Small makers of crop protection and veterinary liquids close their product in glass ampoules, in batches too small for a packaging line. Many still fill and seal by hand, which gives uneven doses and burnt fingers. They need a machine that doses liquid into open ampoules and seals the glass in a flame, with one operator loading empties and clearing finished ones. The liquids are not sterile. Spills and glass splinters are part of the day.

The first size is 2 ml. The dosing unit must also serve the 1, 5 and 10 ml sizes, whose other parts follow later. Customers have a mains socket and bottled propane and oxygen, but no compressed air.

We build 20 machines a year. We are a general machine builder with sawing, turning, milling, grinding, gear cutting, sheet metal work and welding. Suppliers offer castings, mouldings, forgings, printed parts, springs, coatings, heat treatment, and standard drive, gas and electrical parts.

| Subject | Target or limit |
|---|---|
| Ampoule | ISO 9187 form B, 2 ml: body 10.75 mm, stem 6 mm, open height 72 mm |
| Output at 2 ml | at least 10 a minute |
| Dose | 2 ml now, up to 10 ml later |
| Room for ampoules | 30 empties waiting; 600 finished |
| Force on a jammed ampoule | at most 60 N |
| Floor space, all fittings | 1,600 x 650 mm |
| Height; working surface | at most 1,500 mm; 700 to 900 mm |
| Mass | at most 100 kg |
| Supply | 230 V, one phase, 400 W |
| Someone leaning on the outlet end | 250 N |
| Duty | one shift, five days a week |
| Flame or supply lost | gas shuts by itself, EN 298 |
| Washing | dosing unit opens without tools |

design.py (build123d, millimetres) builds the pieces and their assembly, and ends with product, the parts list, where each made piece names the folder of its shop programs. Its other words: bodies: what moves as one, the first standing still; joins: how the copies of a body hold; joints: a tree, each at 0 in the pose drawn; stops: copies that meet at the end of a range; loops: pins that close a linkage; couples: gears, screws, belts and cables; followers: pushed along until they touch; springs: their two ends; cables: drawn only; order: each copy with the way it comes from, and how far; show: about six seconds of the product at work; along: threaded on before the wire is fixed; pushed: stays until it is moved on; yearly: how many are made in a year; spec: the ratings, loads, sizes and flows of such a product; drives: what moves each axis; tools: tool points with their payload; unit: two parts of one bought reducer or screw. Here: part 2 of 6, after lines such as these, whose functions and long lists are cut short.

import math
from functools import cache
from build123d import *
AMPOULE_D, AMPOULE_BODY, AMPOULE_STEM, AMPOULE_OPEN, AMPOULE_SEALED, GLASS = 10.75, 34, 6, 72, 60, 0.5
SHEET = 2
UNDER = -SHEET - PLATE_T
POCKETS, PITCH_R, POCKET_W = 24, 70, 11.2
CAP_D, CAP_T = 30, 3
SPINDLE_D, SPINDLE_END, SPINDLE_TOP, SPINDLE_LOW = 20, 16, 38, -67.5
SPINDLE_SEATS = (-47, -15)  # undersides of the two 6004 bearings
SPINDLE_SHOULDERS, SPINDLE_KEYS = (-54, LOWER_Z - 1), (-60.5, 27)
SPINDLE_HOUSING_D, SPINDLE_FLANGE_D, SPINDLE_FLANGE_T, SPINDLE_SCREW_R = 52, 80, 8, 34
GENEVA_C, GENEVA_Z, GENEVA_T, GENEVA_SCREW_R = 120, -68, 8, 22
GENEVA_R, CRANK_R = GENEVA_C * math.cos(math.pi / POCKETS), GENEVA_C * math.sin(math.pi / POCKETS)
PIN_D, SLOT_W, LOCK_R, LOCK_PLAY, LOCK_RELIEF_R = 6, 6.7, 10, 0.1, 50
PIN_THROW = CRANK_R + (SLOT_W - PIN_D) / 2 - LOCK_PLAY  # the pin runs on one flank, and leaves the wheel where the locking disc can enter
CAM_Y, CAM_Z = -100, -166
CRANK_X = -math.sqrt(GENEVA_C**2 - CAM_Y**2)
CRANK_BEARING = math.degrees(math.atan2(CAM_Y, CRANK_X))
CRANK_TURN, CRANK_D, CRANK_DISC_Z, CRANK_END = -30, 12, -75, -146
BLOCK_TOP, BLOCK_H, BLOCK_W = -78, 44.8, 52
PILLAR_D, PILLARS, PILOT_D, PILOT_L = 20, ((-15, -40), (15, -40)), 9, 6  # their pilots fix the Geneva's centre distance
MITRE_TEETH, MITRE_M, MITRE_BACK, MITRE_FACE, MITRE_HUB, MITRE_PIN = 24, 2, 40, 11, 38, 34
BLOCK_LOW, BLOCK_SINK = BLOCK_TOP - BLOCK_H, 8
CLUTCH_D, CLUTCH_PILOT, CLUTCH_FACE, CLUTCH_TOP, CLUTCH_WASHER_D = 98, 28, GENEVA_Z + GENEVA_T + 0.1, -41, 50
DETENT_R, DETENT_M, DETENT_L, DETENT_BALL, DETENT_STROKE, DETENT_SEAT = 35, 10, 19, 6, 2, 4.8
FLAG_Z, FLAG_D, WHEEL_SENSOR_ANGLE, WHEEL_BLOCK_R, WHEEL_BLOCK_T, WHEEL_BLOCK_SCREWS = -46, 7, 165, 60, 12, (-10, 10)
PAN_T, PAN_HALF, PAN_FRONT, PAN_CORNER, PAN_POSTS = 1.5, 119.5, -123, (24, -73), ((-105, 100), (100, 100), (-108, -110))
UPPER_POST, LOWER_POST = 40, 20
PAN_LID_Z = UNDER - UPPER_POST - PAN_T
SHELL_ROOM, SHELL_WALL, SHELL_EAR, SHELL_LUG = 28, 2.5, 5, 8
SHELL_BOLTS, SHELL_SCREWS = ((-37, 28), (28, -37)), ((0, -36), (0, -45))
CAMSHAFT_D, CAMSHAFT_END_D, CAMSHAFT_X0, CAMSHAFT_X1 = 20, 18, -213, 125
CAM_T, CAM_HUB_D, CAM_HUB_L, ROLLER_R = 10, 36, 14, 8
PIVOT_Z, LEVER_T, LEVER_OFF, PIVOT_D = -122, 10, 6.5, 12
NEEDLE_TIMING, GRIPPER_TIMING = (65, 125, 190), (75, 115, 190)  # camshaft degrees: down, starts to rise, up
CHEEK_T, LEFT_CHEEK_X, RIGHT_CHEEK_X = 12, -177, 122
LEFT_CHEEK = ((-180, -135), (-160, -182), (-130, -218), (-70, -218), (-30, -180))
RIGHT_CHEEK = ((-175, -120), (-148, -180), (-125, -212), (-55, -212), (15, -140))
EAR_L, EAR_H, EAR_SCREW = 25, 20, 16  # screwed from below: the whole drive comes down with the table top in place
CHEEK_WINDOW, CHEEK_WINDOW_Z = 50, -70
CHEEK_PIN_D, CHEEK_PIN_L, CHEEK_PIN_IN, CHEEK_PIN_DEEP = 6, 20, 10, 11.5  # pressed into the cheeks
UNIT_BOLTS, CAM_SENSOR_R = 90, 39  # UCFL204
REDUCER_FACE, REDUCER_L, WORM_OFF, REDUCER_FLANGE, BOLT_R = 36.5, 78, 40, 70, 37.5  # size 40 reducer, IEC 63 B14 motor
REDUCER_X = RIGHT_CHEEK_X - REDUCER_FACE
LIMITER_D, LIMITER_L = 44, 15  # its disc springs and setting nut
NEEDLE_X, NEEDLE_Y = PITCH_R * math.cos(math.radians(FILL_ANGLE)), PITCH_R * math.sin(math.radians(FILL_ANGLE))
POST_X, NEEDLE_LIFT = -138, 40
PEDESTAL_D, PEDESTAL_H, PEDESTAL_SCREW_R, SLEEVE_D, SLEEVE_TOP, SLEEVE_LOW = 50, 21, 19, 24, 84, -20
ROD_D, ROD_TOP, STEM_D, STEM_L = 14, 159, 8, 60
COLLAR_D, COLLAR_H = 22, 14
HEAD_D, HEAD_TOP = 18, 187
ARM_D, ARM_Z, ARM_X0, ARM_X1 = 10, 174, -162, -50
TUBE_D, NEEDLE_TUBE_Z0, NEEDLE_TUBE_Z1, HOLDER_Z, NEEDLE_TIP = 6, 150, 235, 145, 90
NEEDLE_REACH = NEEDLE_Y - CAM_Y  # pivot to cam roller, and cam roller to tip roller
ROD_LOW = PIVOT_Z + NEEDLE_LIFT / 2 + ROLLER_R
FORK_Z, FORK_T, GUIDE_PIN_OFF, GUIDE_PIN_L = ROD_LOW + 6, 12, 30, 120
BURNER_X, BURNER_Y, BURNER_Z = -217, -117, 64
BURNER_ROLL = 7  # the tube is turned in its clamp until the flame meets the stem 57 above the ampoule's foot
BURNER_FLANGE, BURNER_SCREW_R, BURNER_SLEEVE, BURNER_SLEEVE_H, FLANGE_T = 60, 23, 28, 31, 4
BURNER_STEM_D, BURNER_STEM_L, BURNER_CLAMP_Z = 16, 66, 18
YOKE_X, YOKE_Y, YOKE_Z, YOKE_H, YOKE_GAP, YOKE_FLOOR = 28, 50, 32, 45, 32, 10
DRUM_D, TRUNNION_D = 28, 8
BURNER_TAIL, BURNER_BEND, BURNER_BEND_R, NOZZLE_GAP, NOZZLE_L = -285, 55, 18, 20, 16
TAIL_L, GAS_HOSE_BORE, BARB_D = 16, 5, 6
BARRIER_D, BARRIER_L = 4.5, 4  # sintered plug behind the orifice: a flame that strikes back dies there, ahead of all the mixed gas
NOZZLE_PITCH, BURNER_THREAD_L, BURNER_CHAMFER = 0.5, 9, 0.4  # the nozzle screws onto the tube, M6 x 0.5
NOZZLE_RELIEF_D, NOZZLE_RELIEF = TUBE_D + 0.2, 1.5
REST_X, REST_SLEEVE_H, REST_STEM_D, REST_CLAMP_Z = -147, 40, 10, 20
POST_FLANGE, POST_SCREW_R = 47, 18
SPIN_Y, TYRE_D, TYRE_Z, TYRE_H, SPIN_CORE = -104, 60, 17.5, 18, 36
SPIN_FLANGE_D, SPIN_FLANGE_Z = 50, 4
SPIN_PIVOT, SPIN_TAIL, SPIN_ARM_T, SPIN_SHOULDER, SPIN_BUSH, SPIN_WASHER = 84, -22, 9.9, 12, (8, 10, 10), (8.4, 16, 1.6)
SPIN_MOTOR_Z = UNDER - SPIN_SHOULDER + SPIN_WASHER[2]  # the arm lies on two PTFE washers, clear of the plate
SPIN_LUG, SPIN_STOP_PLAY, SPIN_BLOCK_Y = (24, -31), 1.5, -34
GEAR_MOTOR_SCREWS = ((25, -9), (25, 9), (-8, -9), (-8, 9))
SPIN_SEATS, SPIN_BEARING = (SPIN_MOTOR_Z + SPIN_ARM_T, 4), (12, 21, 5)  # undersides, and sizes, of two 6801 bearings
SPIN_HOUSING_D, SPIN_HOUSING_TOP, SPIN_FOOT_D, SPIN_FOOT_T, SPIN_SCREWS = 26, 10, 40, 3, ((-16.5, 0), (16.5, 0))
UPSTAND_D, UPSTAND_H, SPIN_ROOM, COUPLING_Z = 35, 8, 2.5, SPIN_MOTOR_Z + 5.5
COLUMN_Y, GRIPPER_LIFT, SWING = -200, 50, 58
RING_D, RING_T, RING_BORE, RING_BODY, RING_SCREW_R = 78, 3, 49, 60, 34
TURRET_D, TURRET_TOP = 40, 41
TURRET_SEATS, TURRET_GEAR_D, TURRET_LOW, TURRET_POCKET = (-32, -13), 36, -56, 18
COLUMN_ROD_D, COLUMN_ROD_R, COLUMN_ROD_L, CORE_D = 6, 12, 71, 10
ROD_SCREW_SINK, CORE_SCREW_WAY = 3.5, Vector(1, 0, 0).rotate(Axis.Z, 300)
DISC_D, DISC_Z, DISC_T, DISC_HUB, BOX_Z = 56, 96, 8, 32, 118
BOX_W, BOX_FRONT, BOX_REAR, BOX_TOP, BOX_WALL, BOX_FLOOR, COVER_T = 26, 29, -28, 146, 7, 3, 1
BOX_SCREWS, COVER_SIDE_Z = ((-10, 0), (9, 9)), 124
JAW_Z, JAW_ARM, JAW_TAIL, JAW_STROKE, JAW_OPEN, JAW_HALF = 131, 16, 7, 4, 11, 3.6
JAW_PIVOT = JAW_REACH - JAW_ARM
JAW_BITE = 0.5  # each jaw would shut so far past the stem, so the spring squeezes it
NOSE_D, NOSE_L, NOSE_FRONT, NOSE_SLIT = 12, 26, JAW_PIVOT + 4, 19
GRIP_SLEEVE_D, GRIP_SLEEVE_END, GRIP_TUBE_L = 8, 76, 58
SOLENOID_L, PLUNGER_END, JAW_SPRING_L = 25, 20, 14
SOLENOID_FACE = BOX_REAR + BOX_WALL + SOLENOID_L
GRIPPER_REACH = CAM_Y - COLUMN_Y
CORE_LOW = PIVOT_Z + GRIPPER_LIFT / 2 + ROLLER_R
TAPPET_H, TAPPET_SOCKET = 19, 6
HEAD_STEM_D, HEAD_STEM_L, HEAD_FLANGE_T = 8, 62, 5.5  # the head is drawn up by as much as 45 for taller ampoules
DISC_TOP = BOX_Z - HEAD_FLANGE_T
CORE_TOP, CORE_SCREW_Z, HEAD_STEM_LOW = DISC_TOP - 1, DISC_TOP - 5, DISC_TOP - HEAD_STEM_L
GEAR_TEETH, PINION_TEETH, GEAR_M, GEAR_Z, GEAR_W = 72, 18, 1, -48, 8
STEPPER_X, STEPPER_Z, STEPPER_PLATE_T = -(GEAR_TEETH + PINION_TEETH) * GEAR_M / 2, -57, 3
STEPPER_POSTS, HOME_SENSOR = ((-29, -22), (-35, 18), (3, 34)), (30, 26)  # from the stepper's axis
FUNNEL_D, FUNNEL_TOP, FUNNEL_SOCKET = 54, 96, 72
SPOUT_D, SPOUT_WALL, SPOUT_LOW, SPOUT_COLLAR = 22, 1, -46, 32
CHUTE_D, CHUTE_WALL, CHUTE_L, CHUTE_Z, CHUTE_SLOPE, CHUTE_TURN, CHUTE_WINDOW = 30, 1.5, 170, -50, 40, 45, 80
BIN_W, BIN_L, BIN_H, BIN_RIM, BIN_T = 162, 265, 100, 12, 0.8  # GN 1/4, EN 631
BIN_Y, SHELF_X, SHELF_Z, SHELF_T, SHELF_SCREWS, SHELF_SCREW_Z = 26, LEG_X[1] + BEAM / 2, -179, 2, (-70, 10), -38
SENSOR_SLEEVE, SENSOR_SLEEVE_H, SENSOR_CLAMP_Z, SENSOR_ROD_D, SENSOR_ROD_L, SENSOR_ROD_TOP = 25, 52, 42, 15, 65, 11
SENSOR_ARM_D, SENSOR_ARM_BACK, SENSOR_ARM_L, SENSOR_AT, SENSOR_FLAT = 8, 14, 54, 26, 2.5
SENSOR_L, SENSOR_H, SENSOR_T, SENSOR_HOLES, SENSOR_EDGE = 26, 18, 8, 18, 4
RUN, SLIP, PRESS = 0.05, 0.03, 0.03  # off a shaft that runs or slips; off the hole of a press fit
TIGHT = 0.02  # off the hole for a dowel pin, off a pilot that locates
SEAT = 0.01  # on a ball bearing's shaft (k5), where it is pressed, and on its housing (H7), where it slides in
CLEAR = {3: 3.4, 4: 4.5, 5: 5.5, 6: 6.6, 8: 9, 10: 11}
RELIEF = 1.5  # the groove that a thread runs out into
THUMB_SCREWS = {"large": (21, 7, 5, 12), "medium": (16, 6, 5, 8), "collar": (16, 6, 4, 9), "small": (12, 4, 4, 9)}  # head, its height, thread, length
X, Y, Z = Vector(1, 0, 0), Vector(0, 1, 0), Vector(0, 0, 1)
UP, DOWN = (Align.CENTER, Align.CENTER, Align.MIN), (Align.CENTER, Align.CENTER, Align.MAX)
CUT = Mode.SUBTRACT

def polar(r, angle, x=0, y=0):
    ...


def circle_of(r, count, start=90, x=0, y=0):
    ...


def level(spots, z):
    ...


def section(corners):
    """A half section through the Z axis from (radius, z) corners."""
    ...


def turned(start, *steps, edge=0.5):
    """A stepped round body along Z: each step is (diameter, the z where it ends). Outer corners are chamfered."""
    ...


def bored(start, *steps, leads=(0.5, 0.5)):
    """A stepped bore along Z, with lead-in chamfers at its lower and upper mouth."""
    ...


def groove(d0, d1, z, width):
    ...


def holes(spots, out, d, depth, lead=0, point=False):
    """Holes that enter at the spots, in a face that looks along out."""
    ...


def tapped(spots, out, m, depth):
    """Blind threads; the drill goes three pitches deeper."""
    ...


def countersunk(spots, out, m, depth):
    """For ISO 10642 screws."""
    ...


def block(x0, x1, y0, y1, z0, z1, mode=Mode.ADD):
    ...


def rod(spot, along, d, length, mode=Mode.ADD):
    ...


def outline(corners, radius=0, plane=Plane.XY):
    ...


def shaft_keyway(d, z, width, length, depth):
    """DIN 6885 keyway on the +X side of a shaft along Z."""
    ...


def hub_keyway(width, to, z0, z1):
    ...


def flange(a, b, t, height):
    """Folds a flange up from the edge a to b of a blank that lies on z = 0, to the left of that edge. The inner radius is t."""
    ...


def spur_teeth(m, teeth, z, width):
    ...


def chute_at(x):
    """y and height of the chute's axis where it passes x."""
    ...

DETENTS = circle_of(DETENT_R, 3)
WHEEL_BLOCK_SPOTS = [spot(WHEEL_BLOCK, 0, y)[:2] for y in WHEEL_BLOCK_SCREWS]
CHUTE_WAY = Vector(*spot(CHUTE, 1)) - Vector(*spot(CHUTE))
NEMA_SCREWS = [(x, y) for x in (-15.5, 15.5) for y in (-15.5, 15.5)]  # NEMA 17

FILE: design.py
# ---------------------------------------------------------------- spindle and Geneva drive


def make_spindle():
    with BuildPart() as spindle:
        turned(SPINDLE_LOW, (SPINDLE_END - SLIP, SPINDLE_SHOULDERS[0]), (SPINDLE_D + SEAT, SPINDLE_SEATS[0] + 12), (25, SPINDLE_SEATS[1]),
               (SPINDLE_D + SEAT, SPINDLE_SHOULDERS[1]), (SPINDLE_END - SLIP, SPINDLE_TOP))
        tapped([(0, 0, SPINDLE_TOP)], Z, 6, 14)
        tapped([(0, 0, SPINDLE_LOW)], -Z, 6, 14)
        for z in SPINDLE_KEYS:
            shaft_keyway(SPINDLE_END, z, 5, 12, 3)
    return spindle.part


def make_spindle_housing():
    low, shoulder = SPINDLE_SEATS[0] - 6, SPINDLE_SEATS[1] + 12.1
    with BuildPart() as housing:
        turned(low, (SPINDLE_HOUSING_D, UNDER - SPINDLE_FLANGE_T), (SPINDLE_FLANGE_D, UNDER), (SPINDLE_HOUSING_D - SLIP, 8))
        bored(low, (42 + SEAT, shoulder), (35, 5), (24, 8), leads=(0.8, 0))  # two 6004 bearings, lip seal 20 x 35 x 7
        groove(40, 44.5, SPINDLE_SEATS[0] - 1.75, 1.85)  # DIN 472
        holes(level(circle_of(SPINDLE_SCREW_R, 3, 30), UNDER), Z, CLEAR[5], SPINDLE_FLANGE_T)
    return housing.part


def bearing_spacer(outer, bore, seats, wide):
    """Stands between two outer rings, so that the pair slides into its housing with no load on the balls."""
    low, top = seats[0] + wide, seats[1] - 0.05
    turned(low, (outer - 0.1, top), edge=0.3)
    bored(low, (bore, top), leads=(0, 0))


def make_spindle_spacer():
    with BuildPart() as spacer:
        bearing_spacer(42, 37, SPINDLE_SEATS, 12)
    return spacer.part


def make_geneva_hub():
    """Keyed to the spindle; it carries the clutch's ball plungers, and in its rim one flag for each pocket."""
    floor = SPINDLE_SHOULDERS[0]
    with BuildPart() as hub:
        turned(GENEVA_Z, (CLUTCH_PILOT - RUN, CLUTCH_FACE), (CLUTCH_D, CLUTCH_TOP))
        bored(GENEVA_Z, (SPINDLE_END, floor), (SPINDLE_HOUSING_D + 3, CLUTCH_TOP))
        hub_keyway(5, SPINDLE_END / 2 + 2.3, GENEVA_Z, floor)
        holes(level(DETENTS, CLUTCH_TOP), Z, DETENT_M, CLUTCH_TOP - CLUTCH_FACE)
        for x, y in circle_of(CLUTCH_D / 2, POCKETS, WHEEL_SENSOR_ANGLE):
            holes([(x, y, FLAG_Z)], Vector(x, y), FLAG_D, 4, point=True)
    return hub.part


def make_clutch_washer():
    """The Geneva wheel turns on it when the clutch lets go."""
    with BuildPart() as washer:
        turned(0, (CLUTCH_WASHER_D, CAP_T))
        bored(0, (CLEAR[6], CAP_T), leads=(0, 0))
    return washer.part


def make_sensor_block():
    high = FLAG_Z - PAN_LID_Z - PAN_T
    with BuildPart() as body:
        block(-WHEEL_BLOCK_T / 2, WHEEL_BLOCK_T / 2, -15, 15, 0, 2 * high)
        holes([(WHEEL_BLOCK_T / 2, 0, high)], X, 8, WHEEL_BLOCK_T)  # M8 x 1
        holes([(0, y, 0) for y in WHEEL_BLOCK_SCREWS], -Z, 4, 2 * high)
    return body.part


def make_geneva_wheel():
    with BuildPart() as wheel:
        with BuildSketch():
            Circle(GENEVA_R)
            with PolarLocations(GENEVA_C, POCKETS, CRANK_BEARING):
                Circle(LOCK_R + LOCK_PLAY, mode=CUT)
            with PolarLocations(GENEVA_C - CRANK_R + 14.5, POCKETS, CRANK_BEARING + 180 / POCKETS):
                SlotCenterToCenter(30, SLOT_W, mode=CUT)
        extrude(amount=GENEVA_T)
        holes([(0, 0, GENEVA_T)], Z, CLUTCH_PILOT, GENEVA_T)
        holes(level(circle_of(69, 6), GENEVA_T), Z, 46, GENEVA_T)
        holes(level(circle_of(GENEVA_SCREW_R, 3, 30), GENEVA_T), Z, 6, GENEVA_T)  # it is held by these for milling
        holes(level(DETENTS, GENEVA_T), Z, 3, 3, (DETENT_SEAT - 3) / 2, point=True)
    return wheel.part


def make_geneva_crank():
    face, top = GENEVA_Z - 1, GENEVA_Z + GENEVA_T
    with BuildPart() as crank:
        turned(CRANK_END, (CRANK_D - SLIP, CRANK_DISC_Z), (44, face), (2 * LOCK_R, top), edge=0.3)
        rod((LOCK_RELIEF_R, 0, face), Z, 2 * LOCK_RELIEF_R, top - face, CUT)  # lets the wheel pass
        holes([(PIN_THROW, 0, face)], Z, PIN_D - PRESS, face - CRANK_DISC_Z)
        holes([(0, CRANK_D / 2, CAM_Z + MITRE_PIN)], Y, 4 - TIGHT, CRANK_D)
    return crank.part


def make_crank_block():
    with BuildPart() as body:
        extrude(outline([(-BLOCK_W / 2, -51), (BLOCK_W / 2, -51), (BLOCK_W / 2, -20), (14, 16), (-14, 16), (-BLOCK_W / 2, -20)], 6), BLOCK_H, dir=Z)
        holes([(0, 0, BLOCK_H)], Z, 18, BLOCK_H, 0.5)
        holes([(0, 0, 0)], -Z, 18, 1, 0.5)
        holes(level(PILLARS, BLOCK_H), Z, PILOT_D, BLOCK_H)
        holes(level(PILLARS, 0), -Z, 13, BLOCK_SINK)
        tapped(level(SHELL_SCREWS, 0), -Z, 4, 10)
    return body.part


def make_pillar():
    low, top = BLOCK_TOP - PILOT_L, UNDER + PILOT_L
    with BuildPart() as pillar:
        turned(low, (PILOT_D - TIGHT, BLOCK_TOP), (PILLAR_D, UNDER), (PILOT_D - TIGHT, top))
        tapped([(0, 0, top)], Z, 6, 21)
        tapped([(0, 0, low)], -Z, 6, 21)
    return pillar.part


def make_pan_lid():
    side, front, t = PAN_HALF + 2 * PAN_T, PAN_FRONT - 2 * PAN_T, PAN_T
    with BuildPart() as lid:
        extrude(outline([(-side, front), (PAN_CORNER[0], front), (side - 1, PAN_CORNER[1] - 2), (side - 1, side), (-side, side)], 3), t, dir=Z)
        holes([(0, 0, t)], Z, CLUTCH_D + 4, t)
        holes(level([*PAN_POSTS, *WHEEL_BLOCK_SPOTS], t), Z, CLEAR[4], t)
    return lid.part


def make_geneva_pan():
    """Shuts the Geneva drive in and catches its grease; the crank block and the right cheek close its gaps."""
    t, half, wide = PAN_T, PAN_HALF, BLOCK_W / 2 + 1.5
    notch = [(CRANK_X + x, CAM_Y + y) for x, y in ((-wide, PAN_FRONT - CAM_Y), (-wide, -19), (-15, 18), (15, 18), (wide, -19), (wide, PAN_FRONT - CAM_Y))]
    front = [(-half, PAN_FRONT), *notch, (PAN_CORNER[0], PAN_FRONT), (half, PAN_CORNER[1])]
    slant = [tuple(Vector(*front[-2]) * (1 - k) + Vector(*front[-1]) * k)[:2] for k in (0.03, 0.97)]
    walls = [front[:2], front[-3:-1], slant, [(half, RIGHT_CHEEK[-1][0] + 2), (half, half)], [(half, half), (-half, half)], [(-half, half), front[0]]]
    with BuildPart() as pan:
        extrude(outline([*front, (half, half), (-half, half)]), t, dir=Z)
        for a, b in walls:
            flange(a, b, t, LOWER_POST + t - 0.5)
        holes(level(PAN_POSTS, t), Z, CLEAR[4], t)
    return pan.part


def mitre_shell(side):
    """Half of the guard round the mitre gears, parted through both shafts. The cones' apex is at the origin."""
    room, wall, top, far = SHELL_ROOM, SHELL_WALL, BLOCK_LOW - CAM_Z, MITRE_BACK + 2
    box = lambda more: outline([(-room - more, -room - more), (far + more, -room - more), (far + more, top - wall + more), (-room - more, top - wall + more)], 3 + more, Plane.XZ)
    extrude(box(wall), room + wall, dir=Y * side)
    with BuildSketch(Plane.XZ) as ears:
        for (x, z), turn in zip(SHELL_BOLTS, (0, 90)):
            with Locations(polar(4, turn, x, z)):
                SlotCenterToCenter(8, 12, turn)
    extrude(ears.sketch, SHELL_EAR, dir=Y * side)
    extrude(box(0), room, dir=Y * side, mode=CUT)
    holes([(far + wall, 0, 0)], X, CAMSHAFT_D + 3, far + room + 2 * wall)
    holes([(0, 0, top)], Z, MITRE_HUB + 3, wall)
    holes([(x, side * SHELL_EAR, z) for x, z in SHELL_BOLTS], Y * side, CLEAR[4], SHELL_EAR)


def make_front_mitre_guard():
    top = BLOCK_LOW - CAM_Z
    with BuildPart() as guard:
        mitre_shell(-1)
        block(-8, 8, SHELL_SCREWS[1][1] - 6, -SHELL_ROOM, top - SHELL_LUG, top)
        holes(level(SHELL_SCREWS, top), Z, CLEAR[4], SHELL_LUG)
    return guard.part


def make_rear_mitre_guard():
    with BuildPart() as guard:
        mitre_shell(1)
    return guard.part


# ---------------------------------------------------------------- camshaft and levers

CAM_KEYS = ((POST_X + 7, 20, CAMSHAFT_D), (CRANK_X + 30, 14, CAMSHAFT_D), (-7, 20, CAMSHAFT_D), (REDUCER_X, 32, CAMSHAFT_END_D))  # x, length, shaft


def make_camshaft():
    with BuildPart() as shaft:
        turned(CAMSHAFT_X0, (CAMSHAFT_D - RUN, REDUCER_X - REDUCER_L / 2 - LIMITER_L), (CAMSHAFT_END_D - SLIP, CAMSHAFT_X1), edge=1)
        groove(19, CAMSHAFT_D + 1, CRANK_X + MITRE_BACK, 1.3)  # DIN 471; the ring sets the mitre gear's mesh and takes its thrust
        for x, length, d in CAM_KEYS:
            shaft_keyway(d, x, 6, length, 3.5)
    return shaft.part


def lever_angle(reach, lift, height=1):
    """Of a lever whose tip stands at that share of its lift."""
    return math.asin((height - 0.5) * lift / (2 * reach))


def cam_outline(reach, lift, timing, hand):
    """Harmonic fall, dwell and rise for a roller on a lever; x points to the key, and hand is 1 where the cam turns about +Z."""
    down, rises, up = timing

    def centre(turn):
        turn %= 360
        height = (1 + math.cos(math.pi * turn / down)) / 2 if turn < down else 0 if turn < rises else (1 - math.cos(math.pi * min(1, (turn - rises) / (up - rises)))) / 2
        swing = lever_angle(reach, lift, height)
        return Vector(PIVOT_Z - CAM_Z + reach * math.sin(swing), reach * (1 - math.cos(swing))).rotate(Axis.Z, -hand * turn)

    points = []
    for turn in range(0, 360, 3):
        way = (centre(turn + 0.1) - centre(turn - 0.1)).normalized()
        points.append(centre(turn) + way.cross(Z) * ROLLER_R * hand)
    with BuildSketch(Plane.XY.offset(-CAM_T / 2)) as face:
        with BuildLine():
            Spline(*points, periodic=True)
        make_face()
    return face.sketch


def cam(reach, lift, timing, hand):
    top = CAM_T / 2 + CAM_HUB_L
    extrude(cam_outline(reach, lift, timing, hand), CAM_T, dir=Z)
    rod((0, 0, CAM_T / 2), Z, CAM_HUB_D, CAM_HUB_L)
    holes([(0, 0, top)], Z, CAMSHAFT_D, CAM_T + CAM_HUB_L)
    hub_keyway(6, CAMSHAFT_D / 2 + 2.8, -CAM_T / 2, top)
    holes([(0, CAM_HUB_D / 2, top - 6)], Y, 6, CAM_HUB_D / 2 - 5)


def make_needle_cam():
    with BuildPart() as plate:
        cam(NEEDLE_REACH, NEEDLE_LIFT, NEEDLE_TIMING, 1)
    return plate.part


def make_gripper_cam():
    with BuildPart() as plate:
        cam(GRIPPER_REACH, GRIPPER_LIFT, GRIPPER_TIMING, -1)
    return plate.part


def lever(reach):
    with BuildSketch() as arm:
        Circle(13)
        with Locations((2 * reach, 0)):
            Circle(7.5)
        Polygon((0, -10), (2 * reach, -7.5), (2 * reach, 7.5), (0, 10), align=None)
        fillet(arm.vertices().filter_by(lambda v: 1 < v.X < 12 and abs(v.Y) > 1), 10)
    extrude(arm.sketch, LEVER_T)
    holes([(0, 0, LEVER_T)], Z, PIVOT_D + 2, LEVER_T, 0.5)
    holes([(reach, 0, LEVER_T), (2 * reach, 0, LEVER_T)], Z, 6, LEVER_T)


def make_needle_lever():
    with BuildPart() as arm:
        lever(NEEDLE_REACH)
    return arm.part


def make_gripper_lever():
    with BuildPart() as arm:
        lever(GRIPPER_REACH)
    return arm.part


def stub(length):
    """A lever's pivot, drawn into its cheek by a screw; the lever bears on z = 0."""
    back = 0.5 - length - CHEEK_T
    turned(back, (14 - SLIP, -length), (20, 0), (PIVOT_D - SLIP, LEVER_T + 3.5))
    tapped([(0, 0, back)], -Z, 6, 12)
    groove(11.5, 13, LEVER_T + 0.1, 1.1)  # DIN 471


def make_needle_stub():
    with BuildPart() as pivot:
        stub(POST_X - LEVER_OFF - LEVER_T - LEFT_CHEEK_X - CHEEK_T)
    return pivot.part


def make_gripper_stub():
    with BuildPart() as pivot:
        stub(RIGHT_CHEEK_X - LEVER_OFF - LEVER_T)
    return pivot.part


def cheek(corners, pivot_y):
    front, back, ear = corners[0][0], corners[-1][0], UNDER - EAR_H
    with BuildSketch() as side:
        Polygon((front - EAR_L, UNDER), (front - EAR_L, ear), (front, ear), *corners, (back, ear), (back + EAR_L, ear), (back + EAR_L, UNDER), align=None)
        fillet(side.vertices().filter_by(lambda v: front - 1 < v.X < back + 1), 10)
        fillet(side.vertices().filter_by(lambda v: v.Y < UNDER - 1 and not front - EAR_SCREW < v.X < back + EAR_SCREW), 3)
    extrude(side.sketch, CHEEK_T, dir=Z)
    holes([(pivot_y, PIVOT_Z, CHEEK_T)], Z, 14, CHEEK_T, 0.5)
    holes([(y, UNDER, CHEEK_T / 2) for y in (front - EAR_SCREW, back + EAR_SCREW)], Y, CLEAR[6], EAR_H)
    for d, depth, point in ((CHEEK_PIN_D - TIGHT, CHEEK_PIN_DEEP, False), (CHEEK_PIN_D - 0.2, CHEEK_PIN_DEEP + 0.5, True)):
        holes([(y, UNDER, CHEEK_T / 2) for y in (front + CHEEK_PIN_IN, back - CHEEK_PIN_IN)], Y, d, depth, 0.4, point)


def make_left_cheek():
    with BuildPart() as side:
        cheek(LEFT_CHEEK, CAM_Y - NEEDLE_REACH)
        holes([(CAM_Y + 30, CHEEK_WINDOW_Z, CHEEK_T)], Z, CHEEK_WINDOW, CHEEK_T)
        holes([(CAM_Y, CAM_Z, CHEEK_T)], Z, 24, CHEEK_T)
        holes([(CAM_Y + s * UNIT_BOLTS / 2, CAM_Z, CHEEK_T) for s in (-1, 1)], Z, 10, CHEEK_T)
        holes([(CAM_Y, CAM_Z - CAM_SENSOR_R, CHEEK_T)], Z, 8, CHEEK_T)
    return side.part


def make_right_cheek():
    with BuildPart() as side:
        cheek(RIGHT_CHEEK, CAM_Y + GRIPPER_REACH)
        holes([(CAM_Y, CAM_Z, CHEEK_T)], Z, 60, CHEEK_T)  # the reducer's spigot
        holes(level(circle_of(BOLT_R, 4, 45, CAM_Y, CAM_Z), CHEEK_T), Z, CLEAR[6], CHEEK_T)
        holes([(*chute_at(RIGHT_CHEEK_X + CHEEK_T / 2), CHEEK_T)], Z, CHUTE_WINDOW, CHEEK_T)
    return side.part


# ---------------------------------------------------------------- needle post


def thumb_screw(size):
    """Its tip is at the origin."""
    head, height, m, length = THUMB_SCREWS[size]
    turned(0, (m, length), (head, length + height), edge=0.7)
    groove(m - 1.2, m + 0.1, length - RELIEF, RELIEF)


def make_large_thumb_screw():
    with BuildPart() as screw:
        thumb_screw("large")
    return screw.part


def make_thumb_screw():
    with BuildPart() as screw:
        thumb_screw("medium")
    return screw.part


def make_collar_screw():
    with BuildPart() as screw:
        thumb_screw("collar")
    return screw.part


def make_small_thumb_screw():
    with BuildPart() as screw:
        thumb_screw("small")
    return screw.part


def make_needle_sleeve():
    with BuildPart() as sleeve:
        turned(SLEEVE_LOW, (SLEEVE_D - SLIP, 0), (PEDESTAL_D - 2, PEDESTAL_H - FLANGE_T), (PEDESTAL_D, PEDESTAL_H), (SLEEVE_D, SLEEVE_TOP))
        bored(SLEEVE_LOW, (ROD_D + 2, SLEEVE_TOP - 3), (20, SLEEVE_TOP), leads=(0.5, 0.3))  # two bushes and a wiper
        countersunk(level(circle_of(PEDESTAL_SCREW_R, 3, 30), PEDESTAL_H), Z, 4, PEDESTAL_H)
    return sleeve.part


def make_lift_rod():
    with BuildPart() as lift:
        turned(ROD_LOW, (12 - SLIP, FORK_Z + FORK_T), (ROD_D - RUN, ROD_TOP))
        holes([(0, 0, ROD_TOP)], Z, STEM_D, STEM_L + 2, 0.5)
        holes([(0, 0, ROD_TOP)], Z, STEM_D - 0.2, STEM_L + 4, point=True)
        holes([(0, -ROD_D / 2, ROD_TOP - COLLAR_H / 2)], -Y, CLEAR[4], ROD_D / 2)
    return lift.part


def make_clamp_collar():
    with BuildPart() as collar:
        turned(0, (COLLAR_D, COLLAR_H))
        bored(0, (ROD_D, COLLAR_H), leads=(0.3, 0.3))
        holes([(0, -COLLAR_D / 2, COLLAR_H / 2)], -Y, 4, COLLAR_D / 2)
    return collar.part


def make_needle_head():
    with BuildPart() as head:
        turned(ROD_TOP - STEM_L, (STEM_D - RUN, ROD_TOP), (HEAD_D, HEAD_TOP))
        holes([(HEAD_D / 2, 0, ARM_Z)], X, ARM_D, HEAD_D)
        holes([(0, 0, HEAD_TOP)], Z, 5, HEAD_TOP - ARM_Z - 2)
        holes([(0, 0, HEAD_TOP)], Z, 4.2, HEAD_TOP - ARM_Z)
    return head.part


def make_needle_arm():
    with BuildPart() as arm:
        turned(ARM_X0, (ARM_D - RUN, ARM_X1))
        holes([(ARM_D / 2, 0, NEEDLE_X)], X, TUBE_D + 0.1, ARM_D)
        holes([(0, 0, ARM_X1)], Z, 4, ARM_X1 - NEEDLE_X)
    return arm.part


def make_needle_tube():
    with BuildPart() as tube:
        with BuildSketch(Plane.XY.offset(NEEDLE_TUBE_Z0)):
            Circle(TUBE_D / 2)
            Circle(TUBE_D / 2 - 1, mode=CUT)
        extrude(amount=NEEDLE_TUBE_Z1 - NEEDLE_TUBE_Z0)
    return tube.part


def make_needle_holder():
    top, tip = NEEDLE_TUBE_Z0 + 8, HOLDER_Z - 8
    with BuildPart() as holder:
        turned(HOLDER_Z, (9, top))
        with Locations((0, 0, tip)):
            Cone(2, 2 + 0.03 * 8, 8, align=UP)  # male Luer cone, ISO 80369-7
        bored(tip, (2, NEEDLE_TUBE_Z0), (TUBE_D + 0.1, top), leads=(0, 0))
    return holder.part


def make_needle_fork():
    with BuildPart() as fork:
        with BuildSketch():
            with Locations((0, GUIDE_PIN_OFF / 2 - 2)):
                RectangleRounded(24, GUIDE_PIN_OFF + 20, 4)
            with Locations((0, GUIDE_PIN_OFF + 9)):
                SlotCenterToCenter(20, 8.1, 90, mode=CUT)
        extrude(amount=FORK_T)
        holes([(0, 0, FORK_T)], Z, 12, FORK_T, 0.5)
        holes([(12, 0, FORK_T / 2)], X, 5, 12)
    return fork.part


def coil(outer, wire, length):
    with BuildSketch() as ring:
        Circle(outer / 2)
        Circle(outer / 2 - wire, mode=CUT)
    extrude(ring.sketch, length)


# outer diameter, wire, fitted length, free length, working coils
NEEDLE_SPRING = (20, 1.2, SLEEVE_LOW - FORK_Z - FORK_T, 125, 13)
GRIPPER_SPRING = (13.5, 0.8, TURRET_LOW + TURRET_POCKET - CORE_LOW - TAPPET_H, 108, 20)
JAW_SPRING = (8.5, 0.5, JAW_SPRING_L, 33, 8)
ROLLER_SPRING = (8, 0.6, 18, 23, 6)


def make_needle_spring():
    with BuildPart() as spring:
        coil(*NEEDLE_SPRING[:3])
    return spring.part


def make_gripper_spring():
    with BuildPart() as spring:
        coil(*GRIPPER_SPRING[:3])
    return spring.part


def make_jaw_spring():
    with BuildPart() as spring:
        coil(*JAW_SPRING[:3])
    return spring.part


def make_roller_spring():
    with BuildPart() as spring:
        coil(*ROLLER_SPRING[:3])
    return spring.part


# ---------------------------------------------------------------- burner


def post_base(flange_d, screws, sleeve_d, height, bore, clamp_z):
    turned(0, (flange_d, FLANGE_T), (sleeve_d, height))
    bored(0, (bore, height))
    countersunk(level(screws, FLANGE_T), Z, 4, FLANGE_T)
    holes([(0, -sleeve_d / 2, clamp_z)], -Y, 5, sleeve_d / 2)


def make_burner_base():
    with BuildPart() as base:
        post_base(BURNER_FLANGE, circle_of(BURNER_SCREW_R, 4, 0), BURNER_SLEEVE, BURNER_SLEEVE_H, BURNER_STEM_D, BURNER_CLAMP_Z)
    return base.part


def make_burner_stem():
    top = YOKE_Z + YOKE_FLOOR - 0.5
    with BuildPart() as stem:
        turned(YOKE_Z - BURNER_STEM_L, (BURNER_STEM_D - RUN, YOKE_Z), (12 - SLIP, top))
        tapped([(0, 0, top)], Z, 6, 12)
    return stem.part


def make_burner_yoke():
    top = YOKE_Z + YOKE_H
    with BuildPart() as yoke:
        block(-YOKE_X / 2, YOKE_X / 2, -YOKE_Y / 2, YOKE_Y / 2, YOKE_Z, top)
        block(-YOKE_X, YOKE_X, -YOKE_GAP / 2, YOKE_GAP / 2, YOKE_Z + YOKE_FLOOR, top, CUT)
        block(-TRUNNION_D / 2 - 0.05, TRUNNION_D / 2 + 0.05, -YOKE_Y, YOKE_Y, BURNER_Z - TRUNNION_D / 2, top, CUT)
        holes([(0, 0, YOKE_Z)], -Z, 12, YOKE_FLOOR, 0.5)
    return yoke.part


def make_burner_drum():
    with BuildPart() as drum:  # the knurled nut draws its +Z face against the yoke
        turned(-YOKE_Y / 2, (TRUNNION_D, 0.2 - YOKE_GAP / 2), (DRUM_D, YOKE_GAP / 2), (TRUNNION_D, YOKE_Y / 2 - 3), (6, YOKE_Y / 2 + 6))
        holes([(DRUM_D / 2, 0, 0)], X, TUBE_D + 0.1, DRUM_D)
        holes([(0, DRUM_D / 2, 0)], Y, 5, DRUM_D / 2 - 1.5)
        holes([(0, DRUM_D / 2, 0)], Y, 4.2, DRUM_D / 2)
    return drum.part


def make_knurled_nut():
    with BuildPart() as nut:
        turned(0, (21, 7), edge=0.7)
        bored(0, (6, 7), leads=(0, 0))
    return nut.part


BURNER_RUN = (-PITCH_R - BURNER_Y) / math.cos(math.radians(BURNER_ROLL)) / math.sin(math.radians(BURNER_BEND))  # from the corner of the bend to the ampoule
BURNER_CORNER = -BURNER_RUN * math.cos(math.radians(BURNER_BEND))
BURNER_LEG = BURNER_RUN - NOZZLE_GAP - NOZZLE_L / 2


def make_burner_tube():
    with BuildPart() as tube:
        with BuildLine():
            FilletPolyline((BURNER_TAIL + TAIL_L, 0), (BURNER_CORNER, 0), polar(BURNER_LEG, BURNER_BEND, BURNER_CORNER), radius=BURNER_BEND_R)
        with BuildSketch(Plane.YZ.offset(BURNER_TAIL + TAIL_L)):
            Circle(TUBE_D / 2)
            Circle(TUBE_D / 2 - 1, mode=CUT)
        sweep()
        chamfer([face.outer_wire().edge() for face in tube.faces().filter_by(GeomType.PLANE)], BURNER_CHAMFER)
    return tube.part


def make_burner_tail():
    """Barbed, and no wider than the tube, so that the drum slides over it."""
    root, end = GAS_HOSE_BORE, TAIL_L + 6
    with BuildPart() as tail:
        turned(0, (root, 1.5), (BARB_D, 3), (root, 4.5), (BARB_D, 6), (root, 10), (TUBE_D, TAIL_L), (TUBE_D - 2.1, end), edge=0.2)
        bored(0, (2.5, end), leads=(0, 0))
    return tail.part


def make_nozzle():
    """Screwed on until the tube's end seals on the copper shoulder and shuts the flame barrier in."""
    with BuildPart() as nozzle:
        revolve(section([(0, -NOZZLE_L / 2), (3.7, -NOZZLE_L / 2), (4, 0.3 - NOZZLE_L / 2), (4, 2), (2.2, NOZZLE_L / 2), (0, NOZZLE_L / 2)]), Axis.Z)
        bored(-NOZZLE_L / 2, (TUBE_D, -NOZZLE_RELIEF), (NOZZLE_RELIEF_D, 0), (BARRIER_D - PRESS, BARRIER_L), (3, BARRIER_L + 1.5), (1, NOZZLE_L / 2), leads=(0, 0))
    return nozzle.part


def make_rest_base():
    with BuildPart() as base:
        post_base(POST_FLANGE, circle_of(POST_SCREW_R, 3), 20, REST_SLEEVE_H, REST_STEM_D, REST_CLAMP_Z)
    return base.part


def make_burner_rest():
    seat = BURNER_Z - TUBE_D / 2
    with BuildPart() as rest:
        turned(-24, (REST_STEM_D - RUN, REST_SLEEVE_H + 2), (28, REST_SLEEVE_H + 7), (9, seat - 4), (14, BURNER_Z + 4))
        block(-10, 10, -TUBE_D / 2 - 0.2, TUBE_D / 2 + 0.2, seat, BURNER_Z + 4, CUT)
    return rest.part


# ---------------------------------------------------------------- spin roller


def make_roller_hub():
    with BuildPart() as hub:
        turned(SPIN_FLANGE_Z, (SPIN_FLANGE_D, TYRE_Z), (SPIN_CORE, TYRE_Z + TYRE_H))
        groove(SPIN_FLANGE_D - 4, SPIN_FLANGE_D + 1, SPIN_FLANGE_Z + 2, 2)  # drip groove
        holes([(0, 0, SPIN_FLANGE_Z)], -Z, UPSTAND_D + 2 * SPIN_ROOM, SPIN_HOUSING_TOP + 0.5 - SPIN_FLANGE_Z, 0.5)  # its skirt hangs over the upstand
        holes([(0, 0, SPIN_FLANGE_Z)], -Z, 10, 24)
        holes([(0, 0, SPIN_FLANGE_Z)], -Z, 9.8, 25, point=True)
        holes([(SPIN_FLANGE_D / 2, 0, TYRE_Z - 3.5)], X, CLEAR[4], 12, point=True)
        holes([(SPIN_FLANGE_D / 2, 0, TYRE_Z - 3.5)], X, 4, SPIN_FLANGE_D / 2)
    return hub.part


def make_roller_tyre():
    with BuildPart() as tyre:
        turned(TYRE_Z, (TYRE_D, TYRE_Z + TYRE_H), edge=1.5)
        bored(TYRE_Z, (SPIN_CORE + 0.1, TYRE_Z + TYRE_H), leads=(0.8, 0))
    return tyre.part

def make_roller_shaft():
    low, (d, _, wide) = SPIN_MOTOR_Z + 1.5, SPIN_BEARING
    with BuildPart() as shaft:
        turned(low, (d + SEAT, SPIN_SEATS[0] + wide), (14.5, SPIN_SEATS[1]), (d + SEAT, SPIN_HOUSING_TOP + 0.5), (10 - SLIP, SPIN_FLANGE_Z + 22), edge=0.3)
        holes([(0, 0, low)], -Z, 6, 13.5, 0.3)
        holes([(0, 0, low)], -Z, 5.8, 15, point=True)
        holes([(0, (d + SEAT) / 2, COUPLING_Z)], Y, 3, d / 2)
    return shaft.part


def make_roller_housing():
    """Its two bearings take the tyre's load. It finds its place from the motor's shaft before it is screwed tight."""
    low, (_, outer, wide) = SPIN_SEATS[0], SPIN_BEARING
    with BuildPart() as housing:
        turned(low, (SPIN_FOOT_D, low + SPIN_FOOT_T), (SPIN_HOUSING_D, SPIN_HOUSING_TOP))
        bored(low, (outer + SEAT, SPIN_SEATS[1] + wide + 0.1), (16.5, SPIN_HOUSING_TOP), leads=(0.5, 0))
        holes(level(SPIN_SCREWS, low + SPIN_FOOT_T), Z, CLEAR[3], SPIN_FOOT_T)
    return housing.part


def make_roller_spacer():
    with BuildPart() as spacer:
        bearing_spacer(SPIN_BEARING[1], 18.5, SPIN_SEATS, SPIN_BEARING[2])
    return spacer.part


def make_roller_upstand():
    """Bedded on the top sheet in silicone; it keeps spills and splinters from the drive."""
    with BuildPart() as upstand:
        turned(-SHEET, (UPSTAND_D, 0), (UPSTAND_D + 9, 2), (UPSTAND_D, UPSTAND_H))
        bored(-SHEET, (SPIN_HOUSING_D + 2 * SPIN_ROOM, UPSTAND_H), leads=(0.3, 0.3))
    return upstand.part


def make_roller_arm():
    (x, y), edge, tail = SPIN_LUG, SPIN_BLOCK_Y + ROLLER_SPRING[2], SPIN_TAIL - 10
    with BuildPart() as arm:
        extrude(outline([(tail, edge), (x - 10, edge), (x - 10, y - 10), (x + 10, y - 10), (x + 10, edge), (SPIN_PIVOT + 10, -10), (SPIN_PIVOT + 10, 10), (x + 10, -edge), (tail, -edge)], 4), SPIN_ARM_T, dir=Z)
        holes([(SPIN_PIVOT, 0, SPIN_ARM_T)], Z, SPIN_BUSH[1], SPIN_ARM_T, 0.3)
        holes([(*SPIN_LUG, SPIN_ARM_T)], Z, 8 + SPIN_STOP_PLAY, SPIN_ARM_T)
        holes([(0, 0, SPIN_ARM_T)], Z, 16.5, SPIN_ARM_T)
        holes([(0, -edge, COUPLING_Z - SPIN_MOTOR_Z)], Y, 4, -edge)  # passes the coupling's set screw
        holes(level(SPIN_SCREWS, SPIN_ARM_T), Z, 3, SPIN_ARM_T)
        countersunk(level(GEAR_MOTOR_SCREWS, SPIN_ARM_T), Z, 3, SPIN_ARM_T)
    return arm.part


def make_spring_block():
    with BuildPart() as seat:
        block(-15, 15, -5, 5, 0, 12)
        holes([(dx, 0, 12) for dx in (-10, 10)], Z, CLEAR[4], 12)
        holes([(0, 5, 7)], Y, ROLLER_SPRING[0] + 0.2, 5, point=True)
    return seat.part


# ---------------------------------------------------------------- gripper


def make_turret_ring():
    low = TURRET_SEATS[0] - 7
    with BuildPart() as ring:
        turned(low, (RING_BODY - SLIP, 0), (RING_D, RING_T))
        bored(low, (52 + SEAT, TURRET_SEATS[1] + 7.1), (RING_BORE, RING_T), leads=(0.8, 0.3))  # two 61808 bearings
        groove(50, 53.5, TURRET_SEATS[0] - 1.55, 1.6)  # for a snap ring without lugs, which passes the turret
        countersunk(level(circle_of(RING_SCREW_R, 3), RING_T), Z, 3, RING_T)
    return ring.part


def make_turret_spacer():
    with BuildPart() as spacer:
        bearing_spacer(52, RING_BORE, TURRET_SEATS, 7)
    return spacer.part


def make_turret():
    seat = TURRET_D + SEAT
    with BuildPart() as turret:
        turned(TURRET_LOW, (TURRET_GEAR_D - SLIP, GEAR_Z + GEAR_W), (seat, TURRET_SEATS[0] + 7), (44, TURRET_SEATS[1]), (seat, TURRET_SEATS[1] + 8), (TURRET_D - 0.4, TURRET_TOP))
        bored(TURRET_LOW, (18, TURRET_LOW + TURRET_POCKET), (CORE_D + 2, TURRET_TOP))
        holes(level(circle_of(COLUMN_ROD_R, 3, 120), TURRET_TOP), Z, COLUMN_ROD_D + 2, 11, 0.3)
        holes(level(circle_of(COLUMN_ROD_R, 3, 120), TURRET_TOP), Z, COLUMN_ROD_D + 1.8, 69, point=True)
    return turret.part


def make_turret_gear():
    with BuildPart() as gear:
        spur_teeth(GEAR_M, GEAR_TEETH, GEAR_Z, GEAR_W)
        rod((0, 0, TURRET_LOW), Z, 46, GEAR_Z - TURRET_LOW)
        bored(TURRET_LOW, (TURRET_GEAR_D, GEAR_Z + GEAR_W))
        holes([(0, -23, TURRET_LOW + 4)], -Y, 4, 10)
        holes([(STEPPER_X + HOME_SENSOR[0], HOME_SENSOR[1], GEAR_Z + GEAR_W)], Z, 7, GEAR_W)  # the home sensor's flag
    return gear.part


def make_pinion():
    low, top = GEAR_Z - 1, GEAR_Z + GEAR_W + 8
    with BuildPart() as pinion:
        spur_teeth(GEAR_M, PINION_TEETH, low, GEAR_W + 2)
        rod((0, 0, low + GEAR_W + 2), Z, 14, top - low - GEAR_W - 2)
        bored(low, (5, top), leads=(0.3, 0.3))
        holes([(0, 7, top - 3.5)], Y, 3, 7)
    return pinion.part


def make_stepper_plate():
    t = STEPPER_PLATE_T
    with BuildPart() as plate:
        extrude(outline([(-37, -29), (20, -29), (20, 12), (38, 23), (38, 41), (-6, 41), (-43, 24)], 4), t, dir=Z)
        holes([(0, 0, t)], Z, 22.4, t)
        holes(level(NEMA_SCREWS, t), Z, CLEAR[3], t)
        holes(level(STEPPER_POSTS, t), Z, CLEAR[4], t)
        holes([(*HOME_SENSOR, t)], Z, 8, t)
    return plate.part


def make_column_rod():
    with BuildPart() as guide:
        turned(DISC_Z - COLUMN_ROD_L, (COLUMN_ROD_D - RUN, DISC_Z), edge=0.3)
        tapped([(0, 0, DISC_Z)], Z, 3, 8.5)
    return guide.part


def make_core_tube():
    low = CORE_LOW + TAPPET_H - TAPPET_SOCKET
    with BuildPart() as core:  # carries the solenoid's lead
        turned(low, (CORE_D - RUN, CORE_TOP))
        bored(low, (CORE_D - 4, HEAD_STEM_LOW - 1.5), (HEAD_STEM_D, CORE_TOP), leads=(0, 0))
        holes([CORE_SCREW_WAY * CORE_D / 2 + Z * CORE_SCREW_Z], CORE_SCREW_WAY, CLEAR[4], CORE_D / 2)  # passes the set screw
    return core.part


def make_tappet():
    top = CORE_LOW + TAPPET_H
    with BuildPart() as tappet:
        turned(CORE_LOW, (12, CORE_LOW + 3.5), (18, top))
        bored(CORE_LOW + 4.5, (7, top - TAPPET_SOCKET), (CORE_D, top), leads=(0, 0.3))
        holes([(0, -9, CORE_LOW + 8.5)], -Y, 6, 9)  # the lead's way out
        holes([(-9, 0, top - 3)], -X, 3, 9)
    return tappet.part


def make_column_disc():
    with BuildPart() as disc:
        turned(DISC_Z, (DISC_D, DISC_Z + DISC_T), (DISC_HUB, DISC_TOP))
        bored(DISC_Z, (CORE_D, CORE_TOP), (HEAD_STEM_D + 0.2, DISC_TOP), leads=(0.5, 0))
        for d, depth in ((CLEAR[3], DISC_TOP - DISC_Z), (6, ROD_SCREW_SINK)):  # screwed tight once the rods stand in their bushes, before the head goes on
            holes(level(circle_of(COLUMN_ROD_R, 3, 120), DISC_TOP), Z, d, depth)
        holes([CORE_SCREW_WAY * DISC_HUB / 2 + Z * CORE_SCREW_Z], CORE_SCREW_WAY, 4, DISC_HUB / 2)
    return disc.part


def make_head_stem():
    """It slides in the core tube and sets the jaws' height; the disc's set screw clamps stem, core and disc together."""
    with BuildPart() as stem:
        turned(HEAD_STEM_LOW, (HEAD_STEM_D - RUN, DISC_TOP), (DISC_HUB, BOX_Z))
        bored(HEAD_STEM_LOW, (4, DISC_TOP - HEAD_STEM_L / 2), (4.5, BOX_Z), leads=(0, 1.5))  # for the solenoid's lead, drilled from both ends
        holes(level(BOX_SCREWS, BOX_Z), Z, 3, HEAD_FLANGE_T)
    return stem.part


def make_gripper_head():
    front, rear = BOX_FRONT - BOX_WALL / 2, BOX_REAR + BOX_WALL / 2
    with BuildPart() as head:
        block(-BOX_W / 2, BOX_W / 2, BOX_REAR, BOX_FRONT, BOX_Z, BOX_TOP - COVER_T)
        chamfer(head.edges().filter_by(Axis.Y).group_by(Axis.Z)[-1], 0.8)  # clears the cover's bends
        block(-BOX_W, BOX_W, BOX_REAR + BOX_WALL, BOX_FRONT - BOX_WALL, BOX_Z + BOX_FLOOR, BOX_TOP, CUT)
        holes([(0, SOLENOID_FACE, BOX_Z + BOX_FLOOR)], Z, 10, BOX_FLOOR)  # the lead's way
        holes(level(BOX_SCREWS, BOX_Z + BOX_FLOOR), Z, CLEAR[3], BOX_FLOOR)
        holes([(0, BOX_FRONT, JAW_Z)], Y, GRIP_SLEEVE_D, BOX_WALL, 0.3)
        holes([(BOX_W / 2, front, JAW_Z)], X, 3, BOX_W / 2)  # the sleeve's set screw
        holes([(0, BOX_REAR, JAW_Z)], -Y, CLEAR[6], BOX_WALL)
        tapped([(0, y, BOX_TOP - COVER_T) for y in (front, rear)], Z, 3, 5)
        for s in (-1, 1):
            tapped([(s * BOX_W / 2, rear, COVER_SIDE_Z)], X * s, 3, 5)
    return head.part


def make_head_cover():
    t, half, deep = COVER_T, BOX_W / 2 + 0.1 - COVER_T, BOX_TOP - BOX_Z
    with BuildPart() as cover:  # lying on its top
        block(-half, half, BOX_REAR, BOX_FRONT, 0, t)
        flange((half, BOX_REAR), (half, BOX_FRONT), t, deep)
        flange((-half, BOX_FRONT), (-half, BOX_REAR), t, deep)
        holes([(0, BOX_FRONT - BOX_WALL / 2, t), (0, BOX_REAR + BOX_WALL / 2, t)], Z, CLEAR[3], t)
        holes([(BOX_W, BOX_REAR + BOX_WALL / 2, BOX_TOP - COVER_SIDE_Z)], X, CLEAR[3], 2 * BOX_W)
    return cover.part


def make_gripper_sleeve():
    with BuildPart() as sleeve:
        turned(BOX_FRONT - BOX_WALL, (GRIP_SLEEVE_D - SLIP, GRIP_SLEEVE_END - 7), (13, GRIP_SLEEVE_END))
        bored(BOX_FRONT - BOX_WALL, (TUBE_D + 0.1, GRIP_SLEEVE_END), leads=(0, 0.3))
        holes([(6.5, 0, GRIP_SLEEVE_END - 3.5)], X, 3, 6.5)
    return sleeve.part


def make_gripper_tube():
    with BuildPart() as tube:
        with BuildSketch(Plane.XY.offset(NOSE_FRONT - NOSE_L + 6)):
            Circle(TUBE_D / 2)
            Circle(TUBE_D / 2 - 0.8, mode=CUT)
        extrude(amount=-GRIP_TUBE_L)
    return tube.part


def make_gripper_nose():
    back = NOSE_FRONT - NOSE_L
    with BuildPart() as nose:
        turned(back, (NOSE_D - 3, back + 4), (NOSE_D, NOSE_FRONT), edge=0.8)
        bored(back, (TUBE_D + 0.1, back + 6), (4.2, NOSE_FRONT), leads=(0, 0))
        block(-JAW_HALF - 0.1, JAW_HALF + 0.1, -NOSE_D, NOSE_D, NOSE_FRONT - NOSE_SLIT, NOSE_FRONT, CUT)
        holes([(NOSE_D / 2, 0, JAW_PIVOT)], X, 2 - TIGHT, NOSE_D)
    return nose.part


def make_pull_rod():
    with BuildPart() as pull:
        turned(PLUNGER_END - 6, (3, PLUNGER_END), (4, JAW_PIVOT - JAW_TAIL + 2.5), edge=0.3)
        groove(2.2, 3.1, PLUNGER_END - 1.1, 1.1)  # thread relief
        holes([(2, 0, JAW_PIVOT - JAW_TAIL)], X, 2 - TIGHT, 4)
    return pull.part


JAW_SLOT = ((0, -JAW_TAIL), polar(JAW_TAIL + JAW_STROKE, JAW_OPEN - 90))  # where the pin lies in a jaw: shut, open


def make_jaw():
    """One of a pair that cross like scissors; the other is the same piece turned over."""
    with BuildPart() as jaw:
        with BuildSketch(Plane.XY.offset(-JAW_HALF)) as plan:
            Polygon((-2.7, -9), (0.6, -13.5), (4.8, -13.5), (4.8, -8), (2.9, -2), (7, 8), (7, JAW_ARM + 2), (4.5, JAW_ARM + 5), (1.5, JAW_ARM + 5), (1.5, 7), (-2.7, 2), align=None)
            fillet(plan.vertices(), 1.3)
            with Locations((-JAW_BITE, JAW_ARM)):
                Circle(AMPOULE_STEM / 2, mode=CUT)
            with BuildLine(mode=Mode.PRIVATE) as way:
                Line(*JAW_SLOT)
            SlotArc(way.edge(), 2.1, mode=CUT)
        extrude(amount=2 * JAW_HALF, dir=Z)
        block(-10, 10, -20, JAW_ARM - 6, -0.05, JAW_HALF, CUT)
        block(-10, 10, -20, -3.5, -2.1, JAW_HALF, CUT)
        holes([(0, 0, -0.05)], Z, 2.1, JAW_HALF)
    return jaw.part


def make_waste_funnel():
    neck, bore = SPOUT_D / 2 + 2, SPOUT_D - 2 * SPOUT_WALL
    rim, low = FUNNEL_D / 2, FUNNEL_SOCKET - 7
    with BuildPart() as funnel:
        revolve(section([(0, low), (neck, low), (neck, FUNNEL_TOP - 4 - rim + neck), (rim, FUNNEL_TOP - 4), (rim, FUNNEL_TOP), (0, FUNNEL_TOP)]), Axis.Z)
        bored(low, (SPOUT_D + 0.1, FUNNEL_SOCKET), (bore, FUNNEL_TOP), leads=(0.3, rim - 1 - bore / 2))
    return funnel.part


def make_funnel_spout():
    with BuildPart() as spout:
        with BuildSketch(Plane.XY.offset(SPOUT_LOW)):
            Circle(SPOUT_D / 2)
            Circle(SPOUT_D / 2 - SPOUT_WALL, mode=CUT)
        extrude(amount=FUNNEL_SOCKET - SPOUT_LOW)
    return spout.part


def make_spout_collar():
    with BuildPart() as collar:
        turned(0, (SPOUT_COLLAR, 5))
        bored(0, (SPOUT_D + 0.1, 5), leads=(0.3, 0.3))
    return collar.part


def make_waste_chute():
    r = CHUTE_D / 2
    with BuildPart() as chute:
        with BuildSketch(Plane.YZ.offset(-r)):
            Circle(r)
            Circle(r - CHUTE_WALL, mode=CUT)
        extrude(amount=CHUTE_L + r)
        extrude(outline([(-2 * r, -2 * r), (2 * r, 2 * r), (-2 * r, 2 * r)]), CHUTE_D, both=True, mode=CUT)  # mitred, so that its mouth looks up
    return chute.part


def make_waste_bin():
    """Its rim's underside is at z = 0."""
    with BuildPart() as pan:
        with BuildSketch():
            RectangleRounded(BIN_W, BIN_L, 10)
        extrude(amount=BIN_T)
        for less, mode in ((0, Mode.ADD), (BIN_T, CUT)):
            with BuildSketch(Plane.XY.offset(BIN_T)):
                RectangleRounded(BIN_W - 2 * (BIN_RIM + less), BIN_L - 2 * (BIN_RIM + less), 25 - less)
            extrude(amount=BIN_H - less, dir=-Z, taper=4, mode=mode)
    return pan.part


def make_bin_shelf():
    """x is the table's y, y the height. The bin hangs by its rim on the two arms, behind their hooks."""
    t, top, low, reach = SHELF_T, SHELF_SCREW_Z + 12, SHELF_Z - 30, SHELF_T + BIN_W + 8
    near, far = (BIN_Y + s * (BIN_L / 2 - BIN_RIM + 1 - t) for s in (-1, 1))
    slant = CHUTE_D / 2 / CHUTE_WAY.X + t / 2 * math.hypot(CHUTE_WAY.Y, CHUTE_WAY.Z) / CHUTE_WAY.X
    with BuildPart() as shelf:
        with BuildSketch():
            Polygon((near, low), (far, low), (far, SHELF_Z), (SHELF_SCREWS[1] + 15, top), (near, top), align=None)
            with Locations(chute_at(SHELF_X + t / 2)):
                Ellipse(slant + 0.1, CHUTE_D / 2 + 0.1, math.degrees(math.atan2(CHUTE_WAY.Z, CHUTE_WAY.Y)), mode=CUT)
        extrude(amount=t)
        flange((far, low), (far, SHELF_Z), t, reach)
        flange((near, SHELF_Z), (near, low), t, reach)
        for edge, s in ((near, -1), (far, 1)):
            block(edge + s * t, edge + s * 2 * t, SHELF_Z, SHELF_Z + 4, reach - 6, reach)
        holes([(y, SHELF_SCREW_Z, t) for y in SHELF_SCREWS], Z, CLEAR[5], t)
    return shelf.part


# ---------------------------------------------------------------- sensor posts and infeed stop


def make_sensor_base():
    with BuildPart() as base:
        post_base(POST_FLANGE, circle_of(POST_SCREW_R, 3, 150), SENSOR_SLEEVE, SENSOR_SLEEVE_H, SENSOR_ROD_D, SENSOR_CLAMP_Z)
    return base.part


def make_sensor_rod():
    with BuildPart() as post:
        turned(SENSOR_ROD_TOP - SENSOR_ROD_L, (SENSOR_ROD_D - RUN, SENSOR_ROD_TOP))
        holes([(SENSOR_ROD_D / 2, 0, 0)], X, SENSOR_ARM_D + 0.1, SENSOR_ROD_D)
        holes([(0, 0, SENSOR_ROD_TOP)], Z, 5, SENSOR_ROD_TOP - 1.5)
        holes([(0, 0, SENSOR_ROD_TOP)], Z, 4.2, SENSOR_ROD_TOP)
    return post.part


def make_sensor_arm():
    end = SENSOR_ARM_L - SENSOR_ARM_BACK
    with BuildPart() as arm:
        turned(-SENSOR_ARM_BACK, (SENSOR_ARM_D, end))
        block(SENSOR_FLAT, SENSOR_ARM_D, -5, 5, SENSOR_AT - SENSOR_L / 2 - 1, end, CUT)
        holes([(SENSOR_FLAT, 0, SENSOR_AT + s * SENSOR_HOLES / 2) for s in (-1, 1)], X, 3, SENSOR_ARM_D)
    return arm.part
